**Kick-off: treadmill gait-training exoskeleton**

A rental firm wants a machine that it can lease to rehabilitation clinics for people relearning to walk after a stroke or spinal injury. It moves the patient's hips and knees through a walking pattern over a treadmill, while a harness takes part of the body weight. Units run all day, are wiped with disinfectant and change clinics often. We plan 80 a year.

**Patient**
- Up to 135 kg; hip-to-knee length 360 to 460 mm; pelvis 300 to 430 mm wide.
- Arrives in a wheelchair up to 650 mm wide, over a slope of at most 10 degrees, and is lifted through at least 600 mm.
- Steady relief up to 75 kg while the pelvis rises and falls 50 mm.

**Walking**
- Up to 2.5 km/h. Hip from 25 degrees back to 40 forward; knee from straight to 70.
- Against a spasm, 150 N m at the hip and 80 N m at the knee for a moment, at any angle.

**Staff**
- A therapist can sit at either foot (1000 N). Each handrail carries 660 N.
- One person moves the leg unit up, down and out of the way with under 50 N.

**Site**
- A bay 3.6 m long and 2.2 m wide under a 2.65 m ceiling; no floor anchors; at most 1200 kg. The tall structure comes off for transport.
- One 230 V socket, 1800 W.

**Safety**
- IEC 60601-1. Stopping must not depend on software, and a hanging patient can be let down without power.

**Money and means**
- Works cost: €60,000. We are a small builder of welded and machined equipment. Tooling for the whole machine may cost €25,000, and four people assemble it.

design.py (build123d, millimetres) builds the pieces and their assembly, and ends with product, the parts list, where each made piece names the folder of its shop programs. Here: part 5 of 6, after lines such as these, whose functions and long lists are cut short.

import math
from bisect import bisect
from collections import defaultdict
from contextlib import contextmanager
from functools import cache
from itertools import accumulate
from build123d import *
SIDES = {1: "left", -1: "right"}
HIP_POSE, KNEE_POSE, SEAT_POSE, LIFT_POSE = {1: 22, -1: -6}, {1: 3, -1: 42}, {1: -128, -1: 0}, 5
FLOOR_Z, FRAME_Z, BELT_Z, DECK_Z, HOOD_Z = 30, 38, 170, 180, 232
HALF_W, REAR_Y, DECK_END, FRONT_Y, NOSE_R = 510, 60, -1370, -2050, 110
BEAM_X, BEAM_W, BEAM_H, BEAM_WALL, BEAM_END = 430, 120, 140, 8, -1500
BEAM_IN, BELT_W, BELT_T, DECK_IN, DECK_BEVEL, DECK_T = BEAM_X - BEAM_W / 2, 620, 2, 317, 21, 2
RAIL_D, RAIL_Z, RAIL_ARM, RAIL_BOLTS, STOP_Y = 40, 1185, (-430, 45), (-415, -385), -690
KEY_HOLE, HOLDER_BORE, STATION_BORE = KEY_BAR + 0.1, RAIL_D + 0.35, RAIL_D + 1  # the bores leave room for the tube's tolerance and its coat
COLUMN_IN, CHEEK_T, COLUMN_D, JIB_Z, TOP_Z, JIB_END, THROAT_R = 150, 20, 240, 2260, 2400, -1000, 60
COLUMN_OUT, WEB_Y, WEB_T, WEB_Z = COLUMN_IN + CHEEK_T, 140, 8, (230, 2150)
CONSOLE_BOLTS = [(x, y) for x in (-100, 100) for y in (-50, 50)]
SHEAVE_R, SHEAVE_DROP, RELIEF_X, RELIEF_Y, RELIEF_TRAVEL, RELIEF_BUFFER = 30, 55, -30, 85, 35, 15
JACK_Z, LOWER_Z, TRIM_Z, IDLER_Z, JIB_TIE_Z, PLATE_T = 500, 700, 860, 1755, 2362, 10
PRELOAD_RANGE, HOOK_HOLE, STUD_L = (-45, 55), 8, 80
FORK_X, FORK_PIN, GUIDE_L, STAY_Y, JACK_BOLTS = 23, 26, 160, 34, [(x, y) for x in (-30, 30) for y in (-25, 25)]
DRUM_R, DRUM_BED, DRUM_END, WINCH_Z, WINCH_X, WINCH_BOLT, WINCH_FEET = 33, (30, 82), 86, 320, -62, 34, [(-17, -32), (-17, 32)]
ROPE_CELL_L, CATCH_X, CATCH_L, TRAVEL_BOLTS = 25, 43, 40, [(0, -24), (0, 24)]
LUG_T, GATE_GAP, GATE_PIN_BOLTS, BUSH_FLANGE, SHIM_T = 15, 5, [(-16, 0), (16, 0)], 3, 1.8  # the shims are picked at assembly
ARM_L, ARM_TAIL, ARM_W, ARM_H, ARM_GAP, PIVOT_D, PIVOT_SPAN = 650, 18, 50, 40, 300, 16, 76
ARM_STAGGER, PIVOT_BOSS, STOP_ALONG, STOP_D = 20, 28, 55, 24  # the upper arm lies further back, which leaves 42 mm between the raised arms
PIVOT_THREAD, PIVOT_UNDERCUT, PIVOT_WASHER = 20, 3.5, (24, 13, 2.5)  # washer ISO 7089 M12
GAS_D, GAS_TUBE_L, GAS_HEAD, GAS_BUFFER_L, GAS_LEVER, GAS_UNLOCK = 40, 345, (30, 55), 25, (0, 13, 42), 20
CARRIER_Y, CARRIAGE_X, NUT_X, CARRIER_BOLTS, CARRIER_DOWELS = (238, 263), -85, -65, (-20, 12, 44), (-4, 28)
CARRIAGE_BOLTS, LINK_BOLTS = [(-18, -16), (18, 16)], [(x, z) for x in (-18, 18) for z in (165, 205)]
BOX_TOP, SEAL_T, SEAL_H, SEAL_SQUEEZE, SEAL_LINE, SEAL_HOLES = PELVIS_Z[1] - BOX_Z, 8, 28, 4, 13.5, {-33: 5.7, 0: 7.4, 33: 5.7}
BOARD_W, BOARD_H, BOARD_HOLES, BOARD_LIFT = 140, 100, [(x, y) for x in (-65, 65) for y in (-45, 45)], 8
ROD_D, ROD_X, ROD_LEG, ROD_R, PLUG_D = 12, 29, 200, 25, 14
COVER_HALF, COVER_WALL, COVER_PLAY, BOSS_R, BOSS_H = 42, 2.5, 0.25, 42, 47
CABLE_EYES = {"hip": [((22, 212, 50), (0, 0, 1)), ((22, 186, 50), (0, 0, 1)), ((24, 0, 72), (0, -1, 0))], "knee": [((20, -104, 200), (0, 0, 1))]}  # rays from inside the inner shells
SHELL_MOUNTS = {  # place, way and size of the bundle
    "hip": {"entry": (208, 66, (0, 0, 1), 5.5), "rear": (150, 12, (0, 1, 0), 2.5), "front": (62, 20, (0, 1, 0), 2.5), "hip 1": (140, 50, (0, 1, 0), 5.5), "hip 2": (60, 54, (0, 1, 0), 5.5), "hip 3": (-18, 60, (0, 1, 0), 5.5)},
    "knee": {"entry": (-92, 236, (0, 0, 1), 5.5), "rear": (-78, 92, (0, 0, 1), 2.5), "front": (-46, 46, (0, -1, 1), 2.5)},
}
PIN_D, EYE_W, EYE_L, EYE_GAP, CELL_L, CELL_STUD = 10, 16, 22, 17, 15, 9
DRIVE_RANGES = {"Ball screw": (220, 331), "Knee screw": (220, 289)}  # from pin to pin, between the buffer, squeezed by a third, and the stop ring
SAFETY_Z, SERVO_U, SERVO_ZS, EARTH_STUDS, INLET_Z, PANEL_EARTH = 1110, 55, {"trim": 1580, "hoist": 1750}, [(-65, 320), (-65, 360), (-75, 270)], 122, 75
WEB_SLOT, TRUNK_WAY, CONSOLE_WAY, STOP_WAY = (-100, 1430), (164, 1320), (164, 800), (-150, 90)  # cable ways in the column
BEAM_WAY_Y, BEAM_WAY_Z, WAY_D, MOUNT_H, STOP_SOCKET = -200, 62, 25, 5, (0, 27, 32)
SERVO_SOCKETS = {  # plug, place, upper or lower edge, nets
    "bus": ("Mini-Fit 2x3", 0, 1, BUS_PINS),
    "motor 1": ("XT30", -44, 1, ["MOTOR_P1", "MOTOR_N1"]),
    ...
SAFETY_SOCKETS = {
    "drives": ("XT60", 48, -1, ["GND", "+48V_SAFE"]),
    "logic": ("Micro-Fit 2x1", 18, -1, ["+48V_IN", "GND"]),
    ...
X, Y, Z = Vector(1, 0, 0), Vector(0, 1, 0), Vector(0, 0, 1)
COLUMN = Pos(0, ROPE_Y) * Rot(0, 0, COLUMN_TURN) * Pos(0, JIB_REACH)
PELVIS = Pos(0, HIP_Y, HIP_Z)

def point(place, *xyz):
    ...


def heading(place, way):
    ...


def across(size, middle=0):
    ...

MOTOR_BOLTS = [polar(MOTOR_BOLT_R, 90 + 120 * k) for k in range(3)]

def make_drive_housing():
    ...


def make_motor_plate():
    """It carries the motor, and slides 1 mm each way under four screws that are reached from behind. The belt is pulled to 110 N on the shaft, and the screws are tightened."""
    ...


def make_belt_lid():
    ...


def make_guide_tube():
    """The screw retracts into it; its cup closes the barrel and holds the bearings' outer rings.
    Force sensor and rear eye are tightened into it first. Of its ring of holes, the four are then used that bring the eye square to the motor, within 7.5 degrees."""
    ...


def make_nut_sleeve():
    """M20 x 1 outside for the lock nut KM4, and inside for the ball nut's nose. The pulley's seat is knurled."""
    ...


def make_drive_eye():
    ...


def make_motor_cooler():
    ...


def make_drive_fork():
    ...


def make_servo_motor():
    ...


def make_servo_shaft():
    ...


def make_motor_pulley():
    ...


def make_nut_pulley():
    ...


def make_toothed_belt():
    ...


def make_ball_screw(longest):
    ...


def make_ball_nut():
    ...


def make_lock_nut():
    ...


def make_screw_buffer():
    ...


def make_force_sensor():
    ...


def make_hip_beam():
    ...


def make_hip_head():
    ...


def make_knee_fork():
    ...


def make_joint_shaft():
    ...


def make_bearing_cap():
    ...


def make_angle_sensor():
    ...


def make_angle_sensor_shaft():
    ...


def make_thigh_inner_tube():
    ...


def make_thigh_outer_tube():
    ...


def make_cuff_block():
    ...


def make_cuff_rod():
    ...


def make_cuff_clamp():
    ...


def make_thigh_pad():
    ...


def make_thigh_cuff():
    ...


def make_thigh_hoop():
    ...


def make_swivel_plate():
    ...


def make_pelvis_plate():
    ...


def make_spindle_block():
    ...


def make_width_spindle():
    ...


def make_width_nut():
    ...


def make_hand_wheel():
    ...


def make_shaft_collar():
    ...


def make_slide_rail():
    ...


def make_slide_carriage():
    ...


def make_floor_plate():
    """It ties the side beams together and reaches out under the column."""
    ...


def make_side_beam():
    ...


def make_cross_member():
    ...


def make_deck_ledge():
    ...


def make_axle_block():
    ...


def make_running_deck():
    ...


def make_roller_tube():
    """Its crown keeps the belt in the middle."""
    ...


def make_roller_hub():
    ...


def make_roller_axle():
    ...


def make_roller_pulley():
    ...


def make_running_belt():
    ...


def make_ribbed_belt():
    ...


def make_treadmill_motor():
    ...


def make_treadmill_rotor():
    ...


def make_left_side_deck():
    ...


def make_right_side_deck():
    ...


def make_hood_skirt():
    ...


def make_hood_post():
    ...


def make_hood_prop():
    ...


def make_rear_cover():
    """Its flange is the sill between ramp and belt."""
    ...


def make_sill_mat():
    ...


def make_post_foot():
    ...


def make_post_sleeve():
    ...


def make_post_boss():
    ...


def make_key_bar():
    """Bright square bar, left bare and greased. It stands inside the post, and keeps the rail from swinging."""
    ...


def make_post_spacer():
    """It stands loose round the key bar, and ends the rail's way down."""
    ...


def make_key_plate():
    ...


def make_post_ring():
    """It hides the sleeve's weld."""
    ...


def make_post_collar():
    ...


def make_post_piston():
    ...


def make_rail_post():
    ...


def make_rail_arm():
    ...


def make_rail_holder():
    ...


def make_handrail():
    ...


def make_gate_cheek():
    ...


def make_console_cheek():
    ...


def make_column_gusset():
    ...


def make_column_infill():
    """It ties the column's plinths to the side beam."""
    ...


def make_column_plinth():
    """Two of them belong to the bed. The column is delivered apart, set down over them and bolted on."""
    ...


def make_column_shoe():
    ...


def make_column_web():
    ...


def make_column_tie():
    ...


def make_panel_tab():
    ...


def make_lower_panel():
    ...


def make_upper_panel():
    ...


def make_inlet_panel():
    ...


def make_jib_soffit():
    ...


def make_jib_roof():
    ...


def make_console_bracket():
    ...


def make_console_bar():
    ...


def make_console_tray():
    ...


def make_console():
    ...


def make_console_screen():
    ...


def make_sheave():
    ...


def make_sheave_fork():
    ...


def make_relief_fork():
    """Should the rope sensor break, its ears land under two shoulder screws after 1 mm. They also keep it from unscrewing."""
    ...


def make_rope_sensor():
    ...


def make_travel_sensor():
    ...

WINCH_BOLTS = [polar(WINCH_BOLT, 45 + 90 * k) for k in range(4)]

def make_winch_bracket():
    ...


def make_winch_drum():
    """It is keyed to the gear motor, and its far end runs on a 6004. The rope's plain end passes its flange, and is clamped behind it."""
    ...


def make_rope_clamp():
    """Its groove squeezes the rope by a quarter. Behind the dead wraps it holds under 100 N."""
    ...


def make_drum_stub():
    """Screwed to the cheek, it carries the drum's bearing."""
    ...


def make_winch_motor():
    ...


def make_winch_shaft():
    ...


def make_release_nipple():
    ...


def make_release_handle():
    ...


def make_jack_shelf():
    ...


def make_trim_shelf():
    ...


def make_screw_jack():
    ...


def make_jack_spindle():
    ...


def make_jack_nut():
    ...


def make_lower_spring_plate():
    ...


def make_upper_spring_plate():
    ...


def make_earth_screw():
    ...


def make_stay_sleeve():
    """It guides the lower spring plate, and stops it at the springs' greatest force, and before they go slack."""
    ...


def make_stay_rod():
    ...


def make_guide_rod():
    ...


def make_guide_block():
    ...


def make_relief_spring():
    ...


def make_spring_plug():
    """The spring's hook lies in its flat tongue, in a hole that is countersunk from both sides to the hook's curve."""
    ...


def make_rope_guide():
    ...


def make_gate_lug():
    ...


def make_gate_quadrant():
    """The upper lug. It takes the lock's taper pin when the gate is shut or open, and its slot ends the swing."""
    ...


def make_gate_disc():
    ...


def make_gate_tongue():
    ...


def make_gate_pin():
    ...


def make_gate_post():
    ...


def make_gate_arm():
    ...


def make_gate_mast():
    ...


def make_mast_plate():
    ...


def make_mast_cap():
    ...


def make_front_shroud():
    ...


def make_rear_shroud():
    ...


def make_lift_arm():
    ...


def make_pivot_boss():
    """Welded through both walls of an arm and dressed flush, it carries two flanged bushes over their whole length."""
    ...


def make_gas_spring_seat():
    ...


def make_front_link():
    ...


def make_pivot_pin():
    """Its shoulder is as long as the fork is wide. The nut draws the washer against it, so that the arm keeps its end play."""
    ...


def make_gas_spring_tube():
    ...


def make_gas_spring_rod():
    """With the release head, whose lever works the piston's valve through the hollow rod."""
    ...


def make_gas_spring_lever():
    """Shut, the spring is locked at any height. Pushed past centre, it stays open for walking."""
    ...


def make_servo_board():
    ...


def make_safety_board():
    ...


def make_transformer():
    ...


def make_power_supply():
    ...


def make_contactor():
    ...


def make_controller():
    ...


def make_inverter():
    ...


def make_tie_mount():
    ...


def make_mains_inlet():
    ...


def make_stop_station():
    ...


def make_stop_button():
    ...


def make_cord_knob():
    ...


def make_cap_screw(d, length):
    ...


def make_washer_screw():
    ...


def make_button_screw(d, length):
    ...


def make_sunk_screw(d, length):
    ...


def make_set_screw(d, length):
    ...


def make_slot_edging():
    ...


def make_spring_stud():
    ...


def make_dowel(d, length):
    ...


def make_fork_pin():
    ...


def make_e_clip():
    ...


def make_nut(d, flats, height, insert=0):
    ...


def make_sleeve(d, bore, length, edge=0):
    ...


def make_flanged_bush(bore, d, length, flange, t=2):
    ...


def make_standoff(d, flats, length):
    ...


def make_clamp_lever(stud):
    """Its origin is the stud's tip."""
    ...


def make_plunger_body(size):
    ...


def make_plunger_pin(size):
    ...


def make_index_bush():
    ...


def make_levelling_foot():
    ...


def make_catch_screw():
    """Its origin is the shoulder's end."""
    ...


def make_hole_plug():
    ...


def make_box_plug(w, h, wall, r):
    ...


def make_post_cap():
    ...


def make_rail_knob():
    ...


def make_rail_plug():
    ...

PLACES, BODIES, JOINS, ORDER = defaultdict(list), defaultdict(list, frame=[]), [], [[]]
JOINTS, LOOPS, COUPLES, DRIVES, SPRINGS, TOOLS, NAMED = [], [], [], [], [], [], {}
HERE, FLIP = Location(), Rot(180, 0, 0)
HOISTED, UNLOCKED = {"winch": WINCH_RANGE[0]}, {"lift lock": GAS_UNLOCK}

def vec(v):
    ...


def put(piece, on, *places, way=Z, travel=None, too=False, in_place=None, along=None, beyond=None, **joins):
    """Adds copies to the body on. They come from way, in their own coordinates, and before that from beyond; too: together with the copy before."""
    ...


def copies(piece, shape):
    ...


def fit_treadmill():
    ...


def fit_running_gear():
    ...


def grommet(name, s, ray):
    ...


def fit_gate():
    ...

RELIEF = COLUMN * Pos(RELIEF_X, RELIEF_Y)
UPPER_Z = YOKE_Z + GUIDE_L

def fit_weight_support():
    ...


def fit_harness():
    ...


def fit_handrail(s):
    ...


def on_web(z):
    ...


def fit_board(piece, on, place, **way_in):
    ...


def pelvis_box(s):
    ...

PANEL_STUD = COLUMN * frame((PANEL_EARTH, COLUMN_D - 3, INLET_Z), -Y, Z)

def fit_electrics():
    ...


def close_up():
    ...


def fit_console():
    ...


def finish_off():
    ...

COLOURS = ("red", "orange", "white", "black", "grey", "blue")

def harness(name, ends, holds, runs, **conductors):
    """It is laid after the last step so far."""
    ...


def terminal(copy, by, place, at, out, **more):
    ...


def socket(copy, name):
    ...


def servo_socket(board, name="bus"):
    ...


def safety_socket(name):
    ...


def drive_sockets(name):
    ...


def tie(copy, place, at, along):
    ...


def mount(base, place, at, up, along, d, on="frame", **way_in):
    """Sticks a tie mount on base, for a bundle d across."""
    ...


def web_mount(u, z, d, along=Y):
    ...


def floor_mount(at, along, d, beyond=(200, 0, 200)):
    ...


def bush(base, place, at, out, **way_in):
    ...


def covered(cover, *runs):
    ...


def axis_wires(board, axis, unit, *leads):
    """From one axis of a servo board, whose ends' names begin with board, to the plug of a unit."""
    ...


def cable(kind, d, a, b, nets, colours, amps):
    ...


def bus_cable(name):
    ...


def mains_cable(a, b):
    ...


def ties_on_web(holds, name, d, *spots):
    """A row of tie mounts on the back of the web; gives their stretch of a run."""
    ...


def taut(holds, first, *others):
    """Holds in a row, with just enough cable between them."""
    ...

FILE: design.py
def wire_supply():
    ends = {"inlet": terminal("Mains inlet-1", "spade 4.8", PLACES["Mains inlet"][0], (0, 0, -25), -Z, pitch=12), "mains": socket("Transformer-1", "mains")}
    ends |= {f"earth {k}": terminal(stud, "ring M5", on_web(0), at, out, row=vec(heading(COLUMN, Y))) for k, (stud, at, out) in enumerate(zip(NAMED["earth"], EARTH_STUDS, (X, X, -Y)), 1)}
    panel = terminal("Earth stud-1", "ring M5", PANEL_STUD, (0, 0, 2), X, row=vec(heading(COLUMN, -Y)))
    harness("Panel earth", {"web": ends.pop("earth 3"), "panel": panel}, {}, [["web", 200, "panel"]], wires=[["PE", "web.1", "panel.1", "1.5 mm2 green-yellow"]])
    harness("Mains", ends, {"tie": web_mount(-20, 260, 6)}, [["inlet", 170, "tie", 165, "mains"], ["tie", 80, "earth 1"], ["mains", 80, "earth 2"]],
            wires=[["L", "inlet.1", "mains.1", "1.5 mm2 brown", 8], ["N", "inlet.3", "mains.2", "1.5 mm2 blue", 8], ["PE", "inlet.2", "earth 1.1", "1.5 mm2 green-yellow"], ["PE", "earth 2.1", "mains.3", "1.5 mm2 green-yellow"]])
    harness("Supply feed", {"a": socket("Transformer-1", "supply"), "b": socket("Power supply-1", "mains")}, {}, [["a", 92, "b"]], cables=[mains_cable("a", "b")])
    harness("Logic feed", {"a": socket("Power supply-1", "logic"), "b": safety_socket("logic")}, {}, [["a", 98, "b"]], wires=[["+48V_IN", "a.1", "b.1", "AWG20 red", 2], ["GND", "a.2", "b.2", "AWG20 black", 2]])
    names = ("trim", "hoist", "controller")
    ends = {"trim in": servo_socket("trim"), "hoist in": servo_socket("hoist"), "controller in": socket("Controller-1", "bus")} | {name: safety_socket(name) for name in names}
    harness("Bus", ends, {"low": web_mount(-5, 1290, 15), "high": web_mount(-56, 1500, 15), "top": web_mount(-56, 1670, 12)},
            [["trim", 123, "low", 220, "high", 110, "trim in"], ["hoist", 123, "low"], ["controller", 130, "low"], ["high", 173, "top", 110, "hoist in"], ["top", 252, "controller in"]], cables=[bus_cable(name) for name in names])
    holds = {}
    down = ties_on_web(holds, "tie", 6, (122, 1800), (122, 1570), (137, 1340), (132, 1110), (100, 880))
    harness("Console", {"a": socket("Controller-1", "console"), "b": socket("Console-1", "console")}, holds,
            [["a", 115, *down, 310, *[vec(point(COLUMN, x, *CONSOLE_WAY)) for x in (-COLUMN_IN, -COLUMN_OUT - 20)], "b"]], cables=[{"kind": "Cat6", "d": 6, "from": "a", "to": "b", "amps": 0.6}])


def wire_contactors():
    red, contactors = "AWG12 silicone red", {"A": "Contactor-1", "B": "Contactor-2"}
    ends = {"supply": socket("Power supply-1", "drives"), "board": safety_socket("drives")} | {name: socket(copy, "line") for name, copy in contactors.items()}
    harness("Drive feed", ends, {"up": web_mount(108, 1110, 4.5), "down": web_mount(86, 1110, 4.5)},
            [["supply", 76, "board"], ["supply", 165, "up", 140, "A"], ["board", 130, vec(point(on_web(1025), 68, 0, 12)), "down", 152, "B"]],
            wires=[["+48V_SAFE", "B.1", "board.2", red, 20], ["+48V_RAW", "supply.2", "A.1", red, 20], ["GND", "supply.1", "board.1", "AWG12 silicone black", 20]])
    harness("Contactor link", {name: socket(copy, "link") for name, copy in contactors.items()}, {}, [["A", 85, "B"]], wires=[["+48V_MID", "A.1", "B.1", red, 20]])
    for (name, copy), length in zip(contactors.items(), (96, 84)):
        wires = [[net, f"a.{k}", f"b.{k}", "AWG22 " + colour, 0.1] for k, (net, colour) in enumerate(zip(SAFETY_SOCKETS["contactor " + name][3], COLOURS), 1)]
        harness("Contactor " + name, {"a": safety_socket("contactor " + name), "b": socket(copy, "control")}, {}, [["a", length, "b"]], wires=wires)


def wire_column_drives():
    x = -WEB_SLOT[0]
    plugs = {"hoist": {"motor 1": 125, "signals 1": 140, "signals 2": 178, "motor 2": 198}, "trim": {"motor 1": 118, "signals 1": 128, "signals 2": 160}}  # and their free lengths
    ends = {f"{board} {name}": servo_socket(board, name) for board in plugs for name in plugs[board]} | drive_sockets("trim")
    ends |= {"winch": socket("Winch motor-1", "motor"), "jack": socket("Screw jack-1", "motor"), "rope": socket("Rope sensor-1", "force"), "angle": socket("Travel sensor-1", "angle")}
    holds = {"top": web_mount(-x + 10, 1640, 6), "rear": web_mount(-x, 1505, 8), "plate": mount("Upper spring plate-1", RELIEF, (40, -26, UPPER_Z + PLATE_T / 2), -Y, X, 3, "relief")}
    holds |= {name: mount("Column web-1", COLUMN, (x, WEB_Y, z), -Y, Z, d) for name, z, d in (("front", 1340, 8), ("upper", 1175, 7), ("middle", 1010, 7), ("under", 815, 6), ("lower", 620, 6))}
    holds |= {"cheek": mount("Gate cheek-1", COLUMN, (COLUMN_IN, 70, TRIM_Z + 40), -X, (0, 1, 0.6), 6), "shelf": mount("Trim shelf-1", RELIEF, (16, -26, TRIM_Z + PLATE_T / 2), -Y, X, 6)}
    ends |= {"brake A": socket("Contactor-1", "brake"), "brake B": socket("Contactor-2", "brake")}
    holds["brake"] = web_mount(25, 1430, 3, X)
    (_, feed, coil, *wire), back = [w for w in axis_wires("hoist ", 1, "winch", "motor", "encoder", "angle", "brake") if "BRAKE" in w[0]]
    brake = [["+48V_BRAKE", feed, "brake A.1", *wire], ["BRAKE_LINK", "brake A.2", "brake B.1", *wire], ["BRAKE_COIL", "brake B.2", coil, *wire], back]
    harness("Column drives", ends, holds, covered("black braid",
            ["brake A", 135, "brake"], ["brake B", 120, "brake"], ["brake", 255, vec(point(on_web(1470), -60, 0, 45)), vec(point(on_web(1545), -95, 0, 35)), "rear"],
            *[[f"{board} {name}", length, hold] for board, hold in zip(plugs, ("top", "rear")) for name, length in plugs[board].items()],
            ["top", 138, "rear", 175, *taut(holds, "front", "upper", "middle", "under", "lower"), 140, "jack"], ["upper", 205, "angle"], ["shelf", 115, "encoder"],
            ["front", 260, vec(point(COLUMN, x - 10, 90, 1260)), "plate", 55, "rope"], ["middle", 140, "cheek", 190, vec(point(COLUMN, 70, 35, TRIM_Z + 10)), "shelf", 115, "motor"], ["shelf", 80, "force"],
            ["lower", 305, vec(point(COLUMN, x, 120, 440)), "winch"]),
            wires=axis_wires("hoist ", 1, "winch", "motor", "encoder", "angle") + brake + axis_wires("hoist ", 2, "jack", "motor", "encoder", "angle") + axis_wires("trim ", 2, "rope", "force")
            + [wire for lead in ("motor", "encoder", "force", "angle") for wire in axis_wires("trim ", 1, lead, lead)])


def through_beam(x, aside=0):
    return [[x + u, BEAM_WAY_Y + aside, BEAM_WAY_Z] for u in across(BEAM_W + 20)]


def wire_base():
    harness("Treadmill motor", {"a": socket("Inverter-1", "motor"), "b": socket("Treadmill motor-1", "motor")}, {}, [["a", 260, "b"]],
            cables=[cable("6x0.75 screened cable", 8.2, "a", "b", ("U", "V", "W", "PE", "BRAKE_P", "BRAKE_N"), ("brown", "black", "grey", "green-yellow", "red", "white"), (3.5, 3.5, 3.5, 0, 0.2, 0.2))])
    names, edge = ("left stop", "right stop", "inverter"), 18 - BEAM_IN
    ends = {name: safety_socket(name) for name in names} | {"inverter in": socket("Inverter-1", "control"), "outlet": socket("Transformer-1", "inverter"), "feed": socket("Inverter-1", "mains")}
    holds = {"under": web_mount(55, 270, 6.4), "foot": floor_mount(point(COLUMN, 40, 10), heading(COLUMN, Y), 12, heading(COLUMN, Y) * 65 + Z * 205), "bay": floor_mount((-300, -1540), Y, 9, Z * 200)}
    holds |= {f"belly {k}": floor_mount((edge, y), Y, 9) for k, y in ((2, -690), (3, -870), (5, -1290))}
    holds |= {f"belly {k}": mount(f"Cross member-{n + 1}", PLACES["Cross member"][n], (edge, 0, 15), Z, Y, 9, travel=12, beyond=X * 60) for k, n in ((1, 1), (4, 2))}
    down = ties_on_web(holds, "web", 10, *[(-115, z) for z in (900, 690, 480, 270)])
    for k, (s, side) in enumerate(SIDES.items(), 1):
        rail, later = Pos(s * BEAM_X, STOP_Y, RAIL_Z), {"after": f"@{side} rail tube"}
        ends[side + " stop in"] = terminal(f"Stop station-{k}", "M8 4", rail, STOP_SOCKET, Y) | later
        holds[side + " rail"] = tie(f"Handrail-{k}", rail, (s * (RAIL_D / 2 + 3), 140, 0), Y) | later
        holds[side + " belly"] = floor_mount((s * 170 + 40, BEAM_WAY_Y), X, 5.8)
    way = [vec(point(COLUMN, x, *STOP_WAY)) for x in (20 - COLUMN_IN, -COLUMN_OUT - 20)]
    harness("Base", ends, holds, [
        ["inverter", 200, *down, 300, "foot", 520, *through_beam(-BEAM_X, -4), *taut(holds, *[f"belly {k}" for k in range(1, 6)], "bay"), 165, "inverter in"], ["bay", 125, "feed"],
        ["left stop", 175, "web 1"], ["right stop", 186, "web 1"], ["outlet", 158, "under", 320, "foot"],
        *covered("spiral", ["foot", 1880, *way, [-700, -470, 70], [-600, -590, 80], [-555, -570, 300], [-495, -480, 1100], "right rail"],
                 ["left belly", 1830, *through_beam(BEAM_X + 10), [570, -240, 70], [570, -450, 120], [550, -500, 400], [495, -480, 1100], "left rail"]),
        ["foot", 550, *through_beam(-BEAM_X, 5), *taut(holds, "right belly", "left belly")], *[[side + " rail", 97, side + " stop in"] for side in SIDES.values()]],
        cables=[mains_cable("outlet", "feed")] + [cable(*(("6x0.14 screened cable, one pair twisted", 5) if name == "inverter" else ("4x0.14 cable", 3.9)), name, name + " in", SAFETY_SOCKETS[name][3], COLOURS, [0.1] * 6) for name in names])


def sealed(s, u):
    return {"by": NAMED["seal", s], "at": vec(point(pelvis_box(s), u, BOX_TOP - SEAL_T / 2, SEAL_LINE)), "along": vec(Z)}


def wire_trunk():
    names, d = ("left leg", "right leg"), 13
    gate, arm = PLACES["Gate arm"][1], PLACES["Lift arm"][0]
    ends = {name: safety_socket(name) for name in names} | {f"{side} leg in": servo_socket(s) for s, side in SIDES.items()}
    holds = {"web": web_mount(-122, TRUNK_WAY[1], d, -X)} | {side + " seal": sealed(s, 0) for s, side in SIDES.items()}
    holds |= {f"gate {k}": mount("Gate arm-2", gate, (x, 0, 45), Z, X, d, "gate") for k, x in enumerate((280, 340), 1)}
    holds |= {f"arm {k}": mount("Lift arm-1", arm, (0, -y, ARM_H / 2), Z, Y, d, "upper arm") for k, y in enumerate((400, 470), 1)}
    harness("Trunk", ends, holds, [
        *[[name, length, vec(point(on_web(TRUNK_WAY[1] - 20), u, 0, 12)), "web"] for name, length, u in zip(names, (200, 190), (-62, -70))],
        *covered("grey braid", ["web", 480, vec(point(COLUMN, COLUMN_OUT + 30, *TRUNK_WAY)), vec(point(COLUMN, 300, 190, 1340)), *taut(holds, "gate 1", "gate 2"), 600, [-160, 200, 1290], [-40, 20, 1350], *taut(holds, "arm 1", "arm 2")]),
        *[["arm 2", 405, vec(point(PELVIS, s * 110, 400, 390)), side + " seal", 35.2, f"{side} leg in"] for s, side in SIDES.items()]], cables=[bus_cable(name) for name in names])


def wire_leg(s):
    """Each joint has its harness; the knee's runs through the hip cover and loops to the thigh."""
    side, hip = SIDES[s], NAMED[SIDES[s] + " hip"]["place"]

    def inward(name, k):
        return [vec(point(grommet(name, s, CABLE_EYES[name][k]), 0, 0, z)) for z in (8, -8)]

    carrier = mount(NAMED["carrier", s], hip, (-s * (COVER_HALF + 5), sum(CARRIER_Y) / 2, 225), X * s, Z, 5.5, side + " pelvis")
    holds = {name: {hold: NAMED[side, name, hold] for hold in ("entry", "rear", "front")} for name in SHELL_MOUNTS}
    holds["knee"] |= {hold: NAMED[side, "hip", hold] for hold in ("hip 1", "hip 2", "hip 3")}
    runs = {"hip": ["carrier", 180, *inward("hip", 0), "entry"],
            "knee": ["carrier", 235, *inward("hip", 1), *taut(holds["knee"], "hip 1", "hip 2", "hip 3"), 420, *inward("hip", 2)[::-1], vec(point(hip, -s * 20, -190, 50)), *inward("knee", 0), "entry"]}
    for axis, name, leads, (rear, front, angle) in ((1, "hip", {"motor": 60, "encoder": 60, "force": 78}, (95, 90, 68)), (2, "knee", {"motor": 75, "encoder": 85, "force": 43}, (147, 58, 60))):
        plugs = [f"{kind} {axis}" for kind in ("motor", "signals")]
        u = sum(SERVO_SOCKETS[plug][1] for plug in plugs) / 2
        ends = {plug: servo_socket(s, plug) for plug in plugs} | drive_sockets(f"{side} {name}")
        sensor = NAMED[f"{side} {name}"]["angle"]
        ends["angle"] = socket(sensor, "angle") | {"after": sensor}  # it is plugged before the inner shell goes over it
        holds[name]["carrier"] = carrier | {"at": vec(Vector(carrier["at"]) + Y * (10.5 - 7 * axis))}
        holds[name]["seal"] = sealed(s, u)
        arch = ["seal", round(268 + s * u / 2), vec(point(hip, -s * 70 - u / 2, 285, 355))]
        harness(f"{side.title()} {name}", ends, holds[name],
                covered("grey braid", arch + runs[name]) + covered("twisted", *[[plug, length, "seal"] for plug, length in zip(plugs, (39, 45))], *[["entry", length, lead] for lead, length in leads.items()], ["entry", rear, "rear", front, "front", angle, "angle"]),
                wires=[wire for lead in (*leads, "angle") for wire in axis_wires("", axis, lead, lead)])


def fit_bushes():
    bush("Gate cheek-1", COLUMN, (COLUMN_OUT, *TRUNK_WAY), X)
    bush("Console cheek-1", COLUMN, (-COLUMN_OUT, *CONSOLE_WAY), -X)
    bush("Column gusset-1", COLUMN, (-COLUMN_OUT, *STOP_WAY), -X)
    for s in SIDES:
        for face in SIDES:
            way_out = heading(COLUMN, Y) * 450 + Z * 72 if s == face == -1 else (300 * face, 0, 200)
            bush(NAMED["beam", s], HERE, (s * BEAM_X + face * BEAM_W / 2, BEAM_WAY_Y, BEAM_WAY_Z), X * face, beyond=way_out)
    put("Slot edging", "frame", on_web(WEB_SLOT[1]) * Pos(WEB_SLOT[0], 0), travel=12, press="Column web-1")  # a U-strip that clips over the edge


def lay_out():
    fit_treadmill()
    fit_bushes()
    fit_console()
    fit_weight_support()
    fit_electrics()
    wire_supply()
    wire_contactors()
    wire_column_drives()
    wire_base()
    fit_running_gear()
    close_up()
    bush("Left side deck-1", HERE, (HALF_W, BEAM_WAY_Y, BEAM_WAY_Z), X)
    for s in SIDES:
        fit_handrail(s)
    fit_gate()
    for s in SIDES:
        NAMED["board", s] = fit_board("Servo board", "pelvis", pelvis_box(s), beyond=Z * 300)
        NAMED["seal", s] = put("Cable seal", "pelvis", pelvis_box(s), glue="Pelvis plate-1")
        wire_leg(s)
    wire_trunk()
    finish_off()
    fit_harness()


# ---- Product ----

STEEL, SHEET, STAINLESS, ALUMINIUM, ALUMINIUM_SHEET, PROFILE = "mild steel S235", "steel DC01", "stainless steel 304", "aluminium 6061-T6", "aluminium 5052-H32", "aluminium 6063-T6"
WHITE, CREAM, SILVER, BLACK_CLOTH = "#eeece4 paint", "#f1e8cc paint", "aluminium", "#1a1a1c fabric"
MADE = [
    (STEEL, WHITE, "Floor plate, Side beam, Cross member, Deck ledge, Axle block, Hood post, Hood prop, Hood skirt, Gate cheek, Console cheek, Column gusset, Column infill, Column plinth, Column shoe, Column web, Column tie, Panel tab, Jack shelf, Trim shelf, "
                   "Rear cover, Post foot, Post sleeve, Post boss, Key bar, Gate lug, Gate quadrant, Gate disc, Gate tongue, Gate post, Gate arm, Gate mast, Mast plate, Mast cap, Lift arm, Pivot boss, Gas spring seat, Console tray"),
    ("structural steel S355", WHITE, "Seat arm, Seat pin"),
    (SHEET, WHITE, "Left side deck, Right side deck, Rear door, Inlet panel, Jib soffit, Jib roof"),
    (SHEET, "#c4cad6 paint", "Lower panel, Upper panel"),
    (STEEL, "zinc steel", "Roller tube, Roller hub, Roller pulley, Winch bracket, Lower spring plate, Stay sleeve, Upper spring plate, Spring plug, Cover tie, Drum stub"),
    (STEEL, "black paint", "Crossbar, Hanger, Handrail"),
    ("steel C45", "blackened steel", "Nut sleeve, Joint shaft, Gate pin, Pivot pin, Rope pin"),
    ("hardened shaft steel", "bright steel", "Guide rod, Stay rod"),
    ("hardened shaft steel", "zinc steel", "Roller axle"),
    ("spring steel", "blackened steel", "Relief spring"),
    (STAINLESS, "stainless steel", "Swivel plate, Lifter bar, Strap ring, Rail post, Key plate"),
    ("stainless steel 420", "stainless steel", "Cuff rod"),
    (STAINLESS, WHITE, "Rail arm"),
    (ALUMINIUM, SILVER, "Drive housing, Guide tube, Drive fork, Hip beam, Left thigh bracket, Right thigh bracket, Lock collar, Cuff block, Ankle block, Cuff clamp, Lifter arm, Left hip carrier, Right hip carrier, Pelvis plate, "
                        "Sheave, Post ring, Rail holder, Console bracket, Console bar, Sheave fork, Relief fork, Winch drum, Rope clamp, Guide block, Thigh inner tube, Thigh outer tube, Shank outer tube, Shank inner tube"),
    ("aluminium 7075-T6", SILVER, "Drive eye, Hip head, Shank head, Knee fork, Large hoop, Thigh hoop, Calf hoop, Ankle hoop"),
    (ALUMINIUM, "black aluminium", "Motor cooler"),
    (PROFILE, WHITE, "Front link"),
    (ALUMINIUM_SHEET, SILVER, "Motor plate, Belt lid, Bearing cap, Pad plate"),
    (ALUMINIUM_SHEET, WHITE, "Front shroud, Rear shroud, Ramp plate, Ramp rib"),
    ("acetal (POM)", "white plastic", "Post collar, Post piston, Post spacer, Spindle block"),
    ("phenolic laminate", "black plastic", "Running deck"),
    ("PA12", CREAM, "Pelvis box"),
    ("ABS", "#f1e8cc plastic", "Hood, " + ", ".join(f"{side} {name} {half} shell" for side in ("Left", "Right") for name in ("hip", "knee") for half in ("outer", "inner"))),
    ("fabric", BLACK_CLOTH, "Large cuff, Thigh cuff, Calf cuff, Ankle cuff, Lifter strap, Foot sling, Instep strap, Heel strap, Shoulder strap, Harness belt, Waist strap, Buckle loop, Hip loop, Pelvis strap"),
    ("fabric", "#4a5064 fabric", "Groin strap, Groin pad"),
    ("leather", "#18181a leather", "Seat cover, Pad cover"),
    ("foam", "grey foam", "Seat foam, Pad foam"),
    ("foam", "black foam", "Hip pad, Large pad, Thigh pad, Calf pad, Ankle pad, Cable seal"),
    ("rubber", "black rubber", "Sill mat, Ramp mat"),
    ("plywood", "plywood", "Seat board"),
    ("FR4", "green plastic", "Servo board, Safety board"),
]
COARSE = {3: 0.5, 4: 0.7, 5: 0.8, 6: 1, 8: 1.25, 10: 1.5, 12: 1.75}


def thread(d, start, way, length, male=False, pitch=None):
    return {"male": male, "d": d, "pitch": pitch or COARSE[d], "from": vec(start), "to": vec(Vector(start) + way * length)}


def unit(name, material, finish, grams, *threads, **more):
    return {"bought": name, "material": material, "finish": finish, "grams": grams} | ({"threads": list(threads)} if threads else {}) | more


SERVO = "brushed DC motor 40 x 71, 48 V 150 W, 0.18 Nm, with 500-line encoder"
BALL_SCREW = "ball screw 12 x 4 with threaded-nose nut and stop ring, 8.8 kN, cut to length, end M10 x 1"
ANGLE_SENSOR = "servo potentiometer 5k, flange mount, shaft 6"
LEG_PLUNGER = "spring-loaded index plunger M12 x 1.5, pin 6, stroke 8"
POST_PLUNGER = "spring-loaded index plunger M20 x 1.5, pin 12, stroke 12"
GATE_PLUNGER = "spring-loaded precision index plunger M20 x 1.5, hardened taper pin 12, stroke 15"
PROFILE_RAIL = "profile rail 20 x 520 with two carriages"
WIDTH_SCREW = "lead screw Tr12 x 3, right and left hand, with two block nuts"
JACK = "worm gear screw jack with DC motor 48 V 60 W, encoder, potentiometer and two end switches in the motor circuit, lead screw Tr16 x 4 and flanged nut, 2 kN"
WINCH_MOTOR = ("planetary gear motor 48 V 120 W, 400:1, 100 Nm, keyed shaft 19, with spring brake and its Bowden release, centrifugal lowering brake, encoder, "
               "multi-turn potentiometer (10-turn) and two geared end switches in the motor circuit")
TREADMILL_MOTOR = "treadmill induction motor 230 V 550 W, 700 rpm, 7.5 Nm, with spring brake, flywheel and pulley 10 PJ 45"
GAS_SPRING = "locking gas spring 14/40, stroke 250, length 650, 1300 N, progression 1.17, damped, for any position, with bushed eyes 10 x 16, latching release lever and stop buffer"
STOP = "emergency stop station with pull cord, for a 40 mm rail, two NC contacts 60 V 2 A"
RELEASE_PULL = "Bowden pull with T handle and return spring, panel nipple M12, stroke 25, 1.8 m"
CARABINER = "oval screw-gate carabiner EN 362, steel, 8 x 90, 20 kN"
CONSOLE = "medical touch screen console 15 inch with keyboard, 48 V 30 W"
BOUGHT = {
    "Servo motor": unit(SERVO, STEEL, "black paint", 497, *[thread(3, p, -Z, 6) for p in MOTOR_BOLTS]),
    "Servo shaft": unit(SERVO, STEEL, "bright steel", 13),
    "Motor pulley": unit("timing pulley HTD 3M, 20 teeth, 9 mm belt, bore 6 with flat", ALUMINIUM, SILVER, 11),
    "Nut pulley": unit("timing pulley HTD 3M, 40 teeth, 9 mm belt, bore 28", ALUMINIUM, SILVER, 12),
    "Toothed belt": unit("timing belt round-tooth 3 mm, 9 wide, endless, 195 long, 65 teeth", "rubber", "black rubber", 4, flexible=True),
    "Ball screw": unit(BALL_SCREW, "bearing steel", "bright steel", 127, thread(10, (0, 0, 0), Z, CELL_STUD, True, 1)),
    "Knee screw": unit(BALL_SCREW, "bearing steel", "bright steel", 93, thread(10, (0, 0, 0), Z, CELL_STUD, True, 1)),
    "Ball nut": unit(BALL_SCREW, "bearing steel", "grey steel", 85, thread(20, (0, 0, 0), -Z, 9, True, 1)),
    "Lock nut": unit("bearing lock nut KM4, M20 x 1", STEEL, "blackened steel", 19, thread(20, (0, 0, 0), Z, 6, pitch=1)),
    "Screw buffer": unit("polyurethane buffer ring 12 x 16.5 x 6, 95 Shore A", "rubber", "black rubber", 1),
    "Relief buffer": unit("polyurethane buffer ring 12 x 26 x 15, 90 Shore A", "rubber", "#b8742c rubber", 8),
    "Stop sleeve": unit("polyurethane buffer tube 16 x 24 x 59, 90 Shore A", "rubber", "black rubber", 18),
    "Force sensor": unit("load cell 5 kN with built-in two-wire amplifier 4-20 mA, studs M10 x 1", STAINLESS, "stainless steel", 62, thread(10, (0, 0, 0), -Z, CELL_STUD, True, 1), thread(10, (0, 0, CELL_L), Z, CELL_STUD, True, 1)),

    "Rope sensor": unit("load cell 20 kN with built-in two-wire amplifier 4-20 mA, studs M12", STAINLESS, "stainless steel", 150, thread(12, (0, 0, 0), -Z, PLATE_T, True), thread(12, (0, 0, ROPE_CELL_L), Z, 16, True)),
    "Travel sensor": unit("draw-wire potentiometer 5k, 150 mm", "PBT-GF30", "black plastic", 35),
    "Catch screw": unit("shoulder screw ISO 7379 10 x 40, M8, 12.9", "alloy steel 42CrMo4", "blackened steel", 39, thread(8, (0, 0, 0), -Z, 13, True)),
    "Release nipple": unit(RELEASE_PULL, STEEL, "zinc steel", 28, thread(12, (0, 0, 0), -Z, CHEEK_T + 4, True)),
    "Release handle": unit(RELEASE_PULL, "PA6", "#d01812 plastic", 32),
    "Angle sensor": unit(ANGLE_SENSOR, "PBT-GF30", "black plastic", 20),
    "Angle sensor shaft": unit(ANGLE_SENSOR, STAINLESS, "bright steel", 4),
    "Bearing outer ring": {"bought": "BEARING 6004"},
    "Bearing inner ring": {"bought": "BEARING 6004"},
    "Needle bearing": unit("drawn cup needle bearing HK1012", "bearing steel", "bright steel", 5),
    "Linear bush": unit("linear ball bush LM12LUU", "bearing steel", "bright steel", 60),
    "Joint shim": unit("shim ring DIN 988 20 x 28 x 1", STEEL, "bright steel", 2),
    "Pivot bush": unit("sintered bronze flanged bush ISO 2795 16 x 22 x 16, flange 28 x 3", "sintered bronze", "bronze", 24),
    "Pivot shim": unit("shim ring DIN 988 16 x 22 x 1.8", STEEL, "bright steel", 2.5),
    "Rod bush": unit("polymer flanged bush 12 x 14 x 10", "PA6", "#e0581e plastic", 1),
    "Leg plunger body": unit(LEG_PLUNGER, STEEL, "zinc steel", 20, thread(12, (0, 0, 0), -Z, 10, True, 1.5)),
    "Leg plunger pin": unit(LEG_PLUNGER, STEEL, "black plastic", 14),
    "Post plunger body": unit(POST_PLUNGER, STEEL, "zinc steel", 66, thread(20, (0, 0, 0), -Z, 33, True, 1.5)),
    "Post plunger pin": unit(POST_PLUNGER, STEEL, "black plastic", 66),
    "Gate plunger body": unit(GATE_PLUNGER, STEEL, "zinc steel", 48, thread(20, (0, 0, 0), -Z, 15, True, 1.5)),
    "Gate plunger pin": unit(GATE_PLUNGER, STEEL, "black plastic", 56),
    "Index bush": unit("hardened index bush 18 x 12, taper bore 12, 1:5", "bearing steel", "bright steel", 15),
    "Fork pin": unit("hardened and ground pivot pin 10 g6 x 30, 60 HRC, with head and groove for an E-clip", "bearing steel", "bright steel", 21),
    "Axle washer": unit("support washer 20 x 28 x 2.5", STEEL, "bright steel", 6),
    "Thrust washer": unit("PTFE-lined thrust washer 38 x 62 x 1.5", STEEL, "grey steel", 21),
    "Slot edging": unit("grommet strip for 8 mm plate, 233 long", "PA6", "black plastic", 3),
    "Clamp lever": unit("adjustable clamping lever M8 x 16, hardened flat point", "zinc", "black paint", 38, thread(8, (0, 0, 0), Z, 16, True)),
    "Lifter spring": unit("tension spring 1.6 x 14 x 86 with webbing loop and end tab, 1 N/mm", "stainless spring steel 301", "stainless steel", 24),
    "Grommet": unit("rubber grommet 9 x 12", "rubber", "grey rubber", 0.5),
    "Rope guide": unit("fairlead bush 16 x 25, rounded at both mouths", "PA6", "black plastic", 3),
    "Cover standoff M4x8": unit("hexagon standoff M4 x 8, male and female", STEEL, "zinc steel", 3, thread(4, (0, 0, 0), -Z, 7, True), thread(4, (0, 0, 8), -Z, 7)),
    "Cover standoff M4x20": unit("hexagon standoff M4 x 20, male and female", STEEL, "zinc steel", 7, thread(4, (0, 0, 0), -Z, 7, True), thread(4, (0, 0, 20), -Z, 7)),
    "Carabiner": unit(CARABINER, "alloy steel 42CrMo4", "zinc steel", 70),
    "Carabiner gate": unit(CARABINER, "alloy steel 42CrMo4", "zinc steel", 18),
    "Earth screw": unit("earth screw M5 x 10 with captive toothed lock washer", STEEL, "zinc steel", 3, thread(5, (0, 0, 0), -Z, 9, True)),
    "Washer screw M3x10": unit("socket head screw M3 x 10 with captive washer, ISO 10644", STEEL, "blackened steel", 1, thread(3, (0, 0, 0), -Z, 9.5, True)),
    "Tie mount": unit("adhesive cable tie mount 19 x 19", "PA6", "white plastic", 1),
    "Cable bush": unit("push-in cable bush 25", "PA6", "black plastic", 2),
    "Buckle": unit("load-bearing quick-release buckle for 38 mm webbing, adjustable at both ends, 9 kN", "aluminium 7075-T6", "black aluminium", 52),
    "Hip socket": unit("socket for a side release buckle 38", "acetal (POM)", "black plastic", 14),
    "Hip tongue": unit("adjustable tongue for a side release buckle 38", "acetal (POM)", "black plastic", 13),
    "Strap lock": unit("ladder lock for 25 mm webbing", "acetal (POM)", "black plastic", 5),
    "Hole plug": unit("ribbed hole plug 14", "LDPE", "black plastic", 0.6),
    "Cord knob": unit("pull knob for a 4 mm cord", "PP", "#d01812 plastic", 12),
    "Slide rail": unit(PROFILE_RAIL, "bearing steel", "bright steel", 1150),
    "Slide carriage": unit(PROFILE_RAIL, "bearing steel", "grey steel", 300, *[thread(5, (s * u, -30, v), Y, 7) for u, v in CARRIAGE_BOLTS for s in SIDES]),
    "Width spindle": unit(WIDTH_SCREW, "steel C45", "bright steel", 420),
    "Width nut": unit(WIDTH_SCREW, "phosphor bronze", "bronze", 200, *[thread(5, (0, -15, v), Y, 13) for v in (-11, 11)]),
    "Hand wheel": unit("disc hand wheel 80, bore 12", "bakelite", "black plastic", 110, thread(6, (6, 0, 12), X, 7)),
    "Shaft collar": unit("shaft collar DIN 705 A12", STEEL, "blackened steel", 28, thread(6, (6, 0, 6), X, 6)),
    "Screw jack": unit(JACK, "aluminium A380", "grey paint", 2200, *[thread(6, p, -Z, 14) for p in JACK_BOLTS]),
    "Jack spindle": unit(JACK, "steel C45", "bright steel", 500),
    "Jack nut": unit(JACK, "phosphor bronze", "bronze", 200),
    "Winch motor": unit(WINCH_MOTOR, STEEL, "black paint", 4300, *[thread(6, p, -Z, 12) for p in WINCH_BOLTS]),
    "Winch shaft": unit(WINCH_MOTOR, "steel C45", "bright steel", 200),
    "Treadmill motor": unit(TREADMILL_MOTOR, "aluminium A380", "dark grey paint", 16500),
    "Treadmill rotor": unit(TREADMILL_MOTOR, "cast iron", "blackened steel", 9000),
    "Running belt": unit("treadmill running belt 620 x 3070 x 2", "rubber", "#24272c rubber", 4600, flexible=True),
    "Ribbed belt": unit("ribbed belt 10 PJ 787", "rubber", "black rubber", 70, flexible=True),
    "Gas spring tube": unit(GAS_SPRING, STEEL, "black paint", 900),
    "Gas spring rod": unit(GAS_SPRING, "steel C45", "chrome", 560),
    "Gas spring buffer": unit(GAS_SPRING, "rubber", "black rubber", 30),
    "Gas spring lever": unit(GAS_SPRING, STEEL, "black plastic", 40),
    "Levelling foot": unit("levelling foot 60, M12", STEEL, "zinc steel", 190, thread(12, (0, 0, FLOOR_Z), Z, 20, True)),
    "Arm plug": unit("ribbed tube plug 70 x 80", "LDPE", "white plastic", 25),
    "Crossbar plug": unit("ribbed tube plug 40 x 55", "LDPE", "black plastic", 11),
    "Rail plug": unit("ribbed tube plug 40", "LDPE", "black plastic", 8),
    "Post cap": unit("ribbed cover cap 56, for a hole of 20", "LDPE", "white plastic", 12),
    "Rail knob": unit("star knob 50 with stud M8 x 20", "PA6", "black plastic", 35, thread(8, (0, 0, 0), Z, 20, True)),
    "Shroud standoff": unit("hexagon standoff M5 x 50, male and female", STEEL, "zinc steel", 22, thread(5, (0, 0, 0), -Z, 8, True), thread(5, (0, 0, 50), -Z, 9)),
    "Board standoff": unit("hexagon standoff M3 x 8, male and female", "brass C360", "brass", 2, thread(3, (0, 0, 0), -Z, 6, True), thread(3, (0, 0, BOARD_LIFT), -Z, 6)),
    "Stop station": unit(STOP, "PC", "#f0c010 plastic", 110, thread(6, (0, 0, RAIL_D / 2 - STATION_BORE), -Z, 7)),
    "Stop button": unit(STOP, "PC", "#d01812 plastic", 15),
    "Console": unit(CONSOLE, "PC-ABS", "#e4e4e0 plastic", 5200, *[thread(6, p, Z, 12) for p in CONSOLE_BOLTS]),
    "Console screen": unit(CONSOLE, "glass", "#14181f plastic", 330),
    "Transformer": unit("cased medical isolating transformer 230 V 2000 VA with inrush limiter and two fused outlets", STEEL, "grey paint", 15000),
    "Power supply": unit("enclosed medical power supply 48 V 1200 W, bears 60 V fed back, outputs 21 A (42 A for 5 s) and 4 A", ALUMINIUM_SHEET, SILVER, 2200),
    "Contactor": unit("DC contactor, breaks 60 V 50 A, coil 48 V 3 W with suppressor, mirror contact and two normally open auxiliary contacts 60 V 2 A", "PA6 V0", "dark grey plastic", 330),
    "Controller": unit("fanless real-time PC with CAN, 48 V 40 W, input range 36 to 72", ALUMINIUM, "dark grey paint", 2300),
    "Inverter": unit("frequency inverter 230 V 750 W with CAN, two-channel safe torque off and safe brake output", "PC-ABS V0", "dark grey plastic", 1600),
    "Mains inlet": unit("IEC C14 inlet with switch and fuse, snap-in, 250 V 10 A", "PA6 V0", "black plastic", 30),
}
STANDARDS = {"Cap screw": "ISO4762", "Button screw": "ISO7380", "Sunk screw": "ISO10642", "Set screw": "ISO4026", "Dowel": "ISO2338", "Nut": "ISO4032", "Locking nut": "ISO7040", "Washer": "ISO7089"}
BOUGHT |= {"Cuff rivet": {"bought": "RIVET 4x8.5"}, "Sling rivet": {"bought": "RIVET 4x3.6"}, "Tapping screw": {"bought": "TAPPING 4.8x25"},
           "Spring stud": {"bought": f"ROD M10x{STUD_L}"}, "Pin washer": {"bought": "ISO7093 M8"}, "E-clip": {"bought": "DIN6799 8"}, "Earth stud": {"bought": "STUD M5x12"}}

# A jig holds each tang in its tube, up to the shoulder, while both dowel holes are drilled and reamed 6 H7 through the two. They are numbered and stay a pair.
REAMED_TOGETHER = [["Hip head", "Thigh inner tube"], ["Knee fork", "Thigh outer tube"], ["Shank head", "Shank outer tube"]]
# So are the blocks with their tubes, and each carrier through its hip beam.
REAMED_TOGETHER += [[piece, "Thigh outer tube"] for piece in ("Left thigh bracket", "Right thigh bracket", "Cuff block")] + [[piece, "Shank outer tube"] for piece in ("Lifter arm", "Cuff block")]
REAMED_TOGETHER += [["Ankle block", "Shank inner tube"], ["Left hip carrier", "Hip beam"], ["Right hip carrier", "Hip beam"]]


def pieces():
    made = {name: {"folder": name.lower().replace(" ", "_"), "material": material, "finish": finish} for material, finish, names in MADE for name in names.split(", ")}
    fasteners = {f"{kind} {size}": {"bought": f"{STANDARDS[kind]} {size}"} for kind, _, size in (name.rpartition(" ") for name in PLACES) if kind in STANDARDS}
    return fasteners | made | BOUGHT


GAIT = [(22, 3), (14, 14), (0, 8), (-12, 8), (-8, 40), (10, 62), (24, 48), (27, 16)]  # hip and knee flexion, from heel strike on


def show():
    moves = [{"move": UNLOCKED, "seconds": 0.3}, {"move": {"winch": -round(3 * ARM_L / DRUM_R), "preload": 9, "lift": 3}, "seconds": 2}]
    for k in range(1, 2 * len(GAIT) + 1):
        move = {"belt": 150 * k, "lift": (2, 3, 4, 3)[k % 4], "relief": (6, 0, -6, 0)[k % 4]}
        for s, side in SIDES.items():
            hip, knee = GAIT[(k + 2 - 2 * s) % len(GAIT)]
            move |= {side + " hip": hip - HIP_POSE[s], side + " knee": knee - KNEE_POSE[s]}
        moves.append({"move": move, "seconds": 0.3, "steady": True})
    return moves


if __name__ == "__main__":
    lay_out()
    assembly = Compound(children=[
        *copies("Floor plate", make_floor_plate()),  # Floor plate
        *copies("Side beam", make_side_beam()),  # Side beam
        *copies("Cross member", make_cross_member()),  # Cross member
        *copies("Deck ledge", make_deck_ledge()),  # Deck ledge
        *copies("Axle block", make_axle_block()),  # Axle block
        *copies("Hood post", make_hood_post()),  # Hood post
        *copies("Hood prop", make_hood_prop()),  # Hood prop
        *copies("Hood skirt", make_hood_skirt()),  # Hood skirt
        *copies("Console cheek", make_console_cheek()),  # Console cheek
        *copies("Gate cheek", make_gate_cheek()),  # Gate cheek
        *copies("Column gusset", make_column_gusset()),  # Column gusset
        *copies("Column infill", make_column_infill()),  # Column infill
        *copies("Column plinth", make_column_plinth()),  # Column plinth
        *copies("Column shoe", make_column_shoe()),  # Column shoe
        *copies("Cap screw M12x40", make_cap_screw(12, 40)),  # Cap screw M12x40
        *copies("Column web", make_column_web()),  # Column web
        *copies("Jack shelf", make_jack_shelf()),  # Jack shelf
        *copies("Trim shelf", make_trim_shelf()),  # Trim shelf
        *copies("Panel tab", make_panel_tab()),  # Panel tab
        *copies("Column tie", make_column_tie()),  # Column tie
        *copies("Gate lug", make_gate_lug()),  # Gate lug
        *copies("Gate quadrant", make_gate_quadrant()),  # Gate quadrant
        *copies("Levelling foot", make_levelling_foot()),  # Levelling foot
        *copies("Treadmill motor", make_treadmill_motor()),  # Treadmill motor
        *copies("Treadmill rotor", make_treadmill_rotor()),  # Treadmill rotor
        *copies("Cap screw M8x20", make_cap_screw(8, 20)),  # Cap screw M8x20
        *copies("Inverter", make_inverter()),  # Inverter
        *copies("Button screw M5x10", make_button_screw(5, 10)),  # Button screw M5x10
        *copies("Cable bush", make_flanged_bush(21, WAY_D, 8, 29)),  # Cable bush
        *copies("Slot edging", make_slot_edging()),  # Slot edging
        *copies("Console bracket", make_console_bracket()),  # Console bracket
        *copies("Cap screw M8x30", make_cap_screw(8, 30)),  # Cap screw M8x30
        *copies("Console bar", make_console_bar()),  # Console bar
        *copies("Set screw M6x10", make_set_screw(6, 10)),  # Set screw M6x10
        *copies("Console tray", make_console_tray()),  # Console tray
        *copies("Cap screw M6x20", make_cap_screw(6, 20)),  # Cap screw M6x20
        *copies("Console", make_console()),  # Console
        *copies("Console screen", make_console_screen()),  # Console screen
        *copies("Winch bracket", make_winch_bracket()),  # Winch bracket
        *copies("Winch motor", make_winch_motor()),  # Winch motor
        *copies("Winch shaft", make_winch_shaft()),  # Winch shaft
        *copies("Cap screw M6x16", make_cap_screw(6, 16)),  # Cap screw M6x16
        *copies("Winch drum", make_winch_drum()),  # Winch drum
        *copies("Rope clamp", make_rope_clamp()),  # Rope clamp
        *copies("Drum stub", make_drum_stub()),  # Drum stub
        *copies("Release nipple", make_release_nipple()),  # Release nipple
        *copies("Release handle", make_release_handle()),  # Release handle
        *copies("Cap screw M8x25", make_cap_screw(8, 25)),  # Cap screw M8x25
        *copies("Locking nut M8", make_nut(8, 13, 6.8, 2.4)),  # Locking nut M8
        *copies("Screw jack", make_screw_jack()),  # Screw jack
        *copies("Jack spindle", make_jack_spindle()),  # Jack spindle
        *copies("Lower spring plate", make_lower_spring_plate()),  # Lower spring plate
        *copies("Stay sleeve", make_stay_sleeve()),  # Stay sleeve
        *copies("Jack nut", make_jack_nut()),  # Jack nut
        *copies("Cap screw M5x20", make_cap_screw(5, 20)),  # Cap screw M5x20
        *copies("Stay rod", make_stay_rod()),  # Stay rod
        *copies("Drive housing", make_drive_housing()),  # Drive housing
        *copies("Bearing outer ring", make_sleeve(42, 28.1, 12, 0.3)),  # Bearing outer ring
        *copies("Bearing inner ring", make_sleeve(28, 20, 12)),  # Bearing inner ring
        *copies("Nut sleeve", make_nut_sleeve()),  # Nut sleeve
        *copies("Lock nut", make_lock_nut()),  # Lock nut
        *copies("Nut pulley", make_nut_pulley()),  # Nut pulley
        *copies("Motor plate", make_motor_plate()),  # Motor plate
        *copies("Washer screw M3x10", make_washer_screw()),  # Washer screw M3x10
        *copies("Servo motor", make_servo_motor()),  # Servo motor
        *copies("Servo shaft", make_servo_shaft()),  # Servo shaft
        *copies("Cap screw M3x8", make_cap_screw(3, 8)),  # Cap screw M3x8
        *copies("Motor cooler", make_motor_cooler()),  # Motor cooler
        *copies("Motor pulley", make_motor_pulley()),  # Motor pulley
        *copies("Toothed belt", make_toothed_belt()),  # Toothed belt
        *copies("Belt lid", make_belt_lid()),  # Belt lid
        *copies("Button screw M3x6", make_button_screw(3, 6)),  # Button screw M3x6
        *copies("Ball nut", make_ball_nut()),  # Ball nut
        *copies("Ball screw", make_ball_screw(DRIVE_RANGES["Ball screw"][1])),  # Ball screw
        *copies("Knee screw", make_ball_screw(DRIVE_RANGES["Knee screw"][1])),  # Knee screw
        *copies("Guide tube", make_guide_tube()),  # Guide tube
        *copies("Cap screw M3x12", make_cap_screw(3, 12)),  # Cap screw M3x12
        *copies("Force sensor", make_force_sensor()),  # Force sensor
        *copies("Screw buffer", make_screw_buffer()),  # Screw buffer
        *copies("Drive eye", make_drive_eye()),  # Drive eye
        *copies("Needle bearing", make_sleeve(14, 10.03, 12, 0.3)),  # Needle bearing
        *copies("Drive fork", make_drive_fork()),  # Drive fork
        *copies("Fork pin", make_fork_pin()),  # Fork pin
        *copies("E-clip", make_e_clip()),  # E-clip
        *copies("Guide rod", make_guide_rod()),  # Guide rod
        *copies("Guide block", make_guide_block()),  # Guide block
        *copies("Relief buffer", make_sleeve(26, 11.8, RELIEF_BUFFER)),  # Relief buffer
        *copies("Linear bush", make_sleeve(21, 12.04, 57, 0.3)),  # Linear bush
        *copies("Upper spring plate", make_upper_spring_plate()),  # Upper spring plate
        *copies("Sheave", make_sheave()),  # Sheave
        *copies("Sheave fork", make_sheave_fork()),  # Sheave fork
        *copies("Relief fork", make_relief_fork()),  # Relief fork
        *copies("Rope sensor", make_rope_sensor()),  # Rope sensor
        *copies("Travel sensor", make_travel_sensor()),  # Travel sensor
        *copies("Catch screw", make_catch_screw()),  # Catch screw
        *copies("Spring plug", make_spring_plug()),  # Spring plug
        *copies("Relief spring", make_relief_spring()),  # Relief spring
        *copies("Cap screw M10x25", make_cap_screw(10, 25)),  # Cap screw M10x25
        *copies("Nut M10", make_nut(10, 16, 8.4)),  # Nut M10
        *copies("Spring stud", make_spring_stud()),  # Spring stud
        *copies("Cap screw M10x35", make_cap_screw(10, 35)),  # Cap screw M10x35
        *copies("Transformer", make_transformer()),  # Transformer
        *copies("Power supply", make_power_supply()),  # Power supply
        *copies("Contactor", make_contactor()),  # Contactor
        *copies("Controller", make_controller()),  # Controller
        *copies("Board standoff", make_standoff(3, 5.5, BOARD_LIFT)),  # Board standoff
        *copies("Safety board", make_safety_board()),  # Safety board
        *copies("Servo board", make_servo_board()),  # Servo board
        *copies("Earth screw", make_earth_screw()),  # Earth screw
        *copies("Inlet panel", make_inlet_panel()),  # Inlet panel
        *copies("Earth stud", make_sleeve(5, 0, 12)),  # Earth stud
        *copies("Locking nut M5", make_nut(5, 8, 4.7, 1.5)),  # Locking nut M5
        *copies("Mains inlet", make_mains_inlet()),  # Mains inlet
        *copies("Tie mount", make_tie_mount()),  # Tie mount
        *copies("Running deck", make_running_deck()),  # Running deck
        *copies("Button screw M6x30", make_button_screw(6, 30)),  # Button screw M6x30
        *copies("Roller tube", make_roller_tube()),  # Roller tube
        *copies("Roller hub", make_roller_hub()),  # Roller hub
        *copies("Roller axle", make_roller_axle()),  # Roller axle
        *copies("Axle washer", make_sleeve(28, 20.1, 2.5)),  # Axle washer
        *copies("Roller pulley", make_roller_pulley()),  # Roller pulley
        *copies("Running belt", make_running_belt()),  # Running belt
        *copies("Ribbed belt", make_ribbed_belt()),  # Ribbed belt
        *copies("Jib soffit", make_jib_soffit()),  # Jib soffit
        *copies("Rope guide", make_rope_guide()),  # Rope guide
        *copies("Lower panel", make_lower_panel()),  # Lower panel
        *copies("Upper panel", make_upper_panel()),  # Upper panel
        *copies("Jib roof", make_jib_roof()),  # Jib roof
        *copies("Rear cover", make_rear_cover()),  # Rear cover
        *copies("Button screw M8x16", make_button_screw(8, 16)),  # Button screw M8x16
        *copies("Sill mat", make_sill_mat()),  # Sill mat
        *copies("Left side deck", make_left_side_deck()),  # Left side deck
        *copies("Right side deck", make_right_side_deck()),  # Right side deck
        *copies("Post foot", make_post_foot()),  # Post foot
        *copies("Key bar", make_key_bar()),  # Key bar
        *copies("Post sleeve", make_post_sleeve()),  # Post sleeve
        *copies("Post ring", make_post_ring()),  # Post ring
        *copies("Post boss", make_post_boss()),  # Post boss
        *copies("Sunk screw M8x20", make_sunk_screw(8, 20)),  # Sunk screw M8x20
        *copies("Post spacer", make_post_spacer()),  # Post spacer
        *copies("Rail post", make_rail_post()),  # Rail post
        *copies("Rail arm", make_rail_arm()),  # Rail arm
        *copies("Key plate", make_key_plate()),  # Key plate
        *copies("Post collar", make_post_collar()),  # Post collar
        *copies("Post piston", make_post_piston()),  # Post piston
        *copies("Dowel 6x14", make_dowel(6, 14)),  # Dowel 6x14
        *copies("Post plunger body", make_plunger_body("Post")),  # Post plunger body
        *copies("Post plunger pin", make_plunger_pin("Post")),  # Post plunger pin
        *copies("Arm plug", make_box_plug(70, 80, 3, 6)),  # Arm plug
        *copies("Rail holder", make_rail_holder()),  # Rail holder
        *copies("Handrail", make_handrail()),  # Handrail
        *copies("Rail plug", make_rail_plug()),  # Rail plug
        *copies("Set screw M8x12", make_set_screw(8, 12)),  # Set screw M8x12
        *copies("Rail knob", make_rail_knob()),  # Rail knob
        *copies("Post cap", make_post_cap()),  # Post cap
        *copies("Stop station", make_stop_station()),  # Stop station
        *copies("Stop button", make_stop_button()),  # Stop button
        *copies("Cord knob", make_cord_knob()),  # Cord knob
        *copies("Set screw M6x6", make_set_screw(6, 6)),  # Set screw M6x6
        *copies("Set screw M6x8", make_set_screw(6, 8)),  # Set screw M6x8
        *copies("Gate mast", make_gate_mast()),  # Gate mast
        *copies("Mast plate", make_mast_plate()),  # Mast plate
        *copies("Gas spring seat", make_gas_spring_seat()),  # Gas spring seat
        *copies("Gate arm", make_gate_arm()),  # Gate arm
        *copies("Gate post", make_gate_post()),  # Gate post
        *copies("Gate disc", make_gate_disc()),  # Gate disc
        *copies("Gate tongue", make_gate_tongue()),  # Gate tongue
        *copies("Mast cap", make_mast_cap()),  # Mast cap
        *copies("Pivot bush", make_flanged_bush(PIVOT_D, 22, 16 - BUSH_FLANGE, 28, BUSH_FLANGE)),  # Pivot bush
        *copies("Gate pin", make_gate_pin()),  # Gate pin
        *copies("Cap screw M5x12", make_cap_screw(5, 12)),  # Cap screw M5x12
        *copies("Cap screw M12x20", make_cap_screw(12, 20)),  # Cap screw M12x20
        *copies("Index bush", make_index_bush()),  # Index bush
        *copies("Gate plunger body", make_plunger_body("Gate")),  # Gate plunger body
        *copies("Gate plunger pin", make_plunger_pin("Gate")),  # Gate plunger pin
        *copies("Pivot shim", make_sleeve(22, PIVOT_D + 0.1, SHIM_T)),  # Pivot shim
        *copies("Lift arm", make_lift_arm()),  # Lift arm
        *copies("Pivot boss", make_pivot_boss()),  # Pivot boss
        *copies("Pivot pin", make_pivot_pin()),  # Pivot pin
        *copies("Stop sleeve", make_sleeve(STOP_D, PIVOT_D, 59)),  # Stop sleeve
        *copies("Washer M12", make_sleeve(*PIVOT_WASHER)),  # Washer M12
        *copies("Locking nut M12", make_nut(12, 18, 10.8, 3.6)),  # Locking nut M12
        *copies("Gas spring rod", make_gas_spring_rod()),  # Gas spring rod
        *copies("Gas spring tube", make_gas_spring_tube()),  # Gas spring tube
        *copies("Gas spring buffer", make_sleeve(GAS_D, 14, GAS_BUFFER_L, 2)),  # Gas spring buffer
        *copies("Gas spring lever", make_gas_spring_lever()),  # Gas spring lever
        *copies("Front link", make_front_link()),  # Front link
        *copies("Shroud standoff", make_standoff(5, 8, 50)),  # Shroud standoff
        *copies("Front shroud", make_front_shroud()),  # Front shroud
        *copies("Rear shroud", make_rear_shroud()),  # Rear shroud
        *copies("Pelvis plate", make_pelvis_plate()),  # Pelvis plate
        *copies("Slide rail", make_slide_rail()),  # Slide rail
        *copies("Slide carriage", make_slide_carriage()),  # Slide carriage
        *copies("Width spindle", make_width_spindle()),  # Width spindle
        *copies("Spindle block", make_spindle_block()),  # Spindle block
        *copies("Width nut", make_width_nut()),  # Width nut
        *copies("Shaft collar", make_shaft_collar()),  # Shaft collar
        *copies("Hand wheel", make_hand_wheel()),  # Hand wheel
        *copies("Cap screw M4x35", make_cap_screw(4, 35)),  # Cap screw M4x35
        *copies("Hip beam", make_hip_beam()),  # Hip beam
        *copies("Hip head", make_hip_head()),  # Hip head
        *copies("Joint shim", make_sleeve(28, 20.1, 1)),  # Joint shim
        *copies("Joint shaft", make_joint_shaft()),  # Joint shaft
        *copies("Set screw M5x10", make_set_screw(5, 10)),  # Set screw M5x10
        *copies("Bearing cap", make_bearing_cap()),  # Bearing cap
        *copies("Angle sensor", make_angle_sensor()),  # Angle sensor
        *copies("Angle sensor shaft", make_angle_sensor_shaft()),  # Angle sensor shaft
        *copies("Button screw M4x10", make_button_screw(4, 10)),  # Button screw M4x10
        *copies("Thigh inner tube", make_thigh_inner_tube()),  # Thigh inner tube
        *copies("Dowel 6x24", make_dowel(6, 24)),  # Dowel 6x24
        *copies("Knee fork", make_knee_fork()),  # Knee fork
        *copies("Thigh outer tube", make_thigh_outer_tube()),  # Thigh outer tube
        *copies("Dowel 6x30", make_dowel(6, 30)),  # Dowel 6x30
        *copies("Cuff block", make_cuff_block()),  # Cuff block
        *copies("Dowel 6x8", make_dowel(6, 8)),  # Dowel 6x8
        *copies("Dowel 6x12", make_dowel(6, 12)),  # Dowel 6x12
        *copies("Rod bush", make_flanged_bush(ROD_D + 0.05, 14, 8, 20)),  # Rod bush
        *copies("Hole plug", make_hole_plug()),  # Hole plug
        *copies("Cuff rod", make_cuff_rod()),  # Cuff rod
        *copies("Clamp lever", make_clamp_lever(16)),  # Clamp lever
        *copies("Cuff clamp", make_cuff_clamp()),  # Cuff clamp
        *copies("Thigh hoop", make_thigh_hoop()),  # Thigh hoop
        *copies("Button screw M4x12", make_button_screw(4, 12)),  # Button screw M4x12
        *copies("Swivel plate", make_swivel_plate()),  # Swivel plate
        *copies("Thigh cuff", make_thigh_cuff()),  # Thigh cuff
        *copies("Thigh pad", make_thigh_pad()),  # Thigh pad
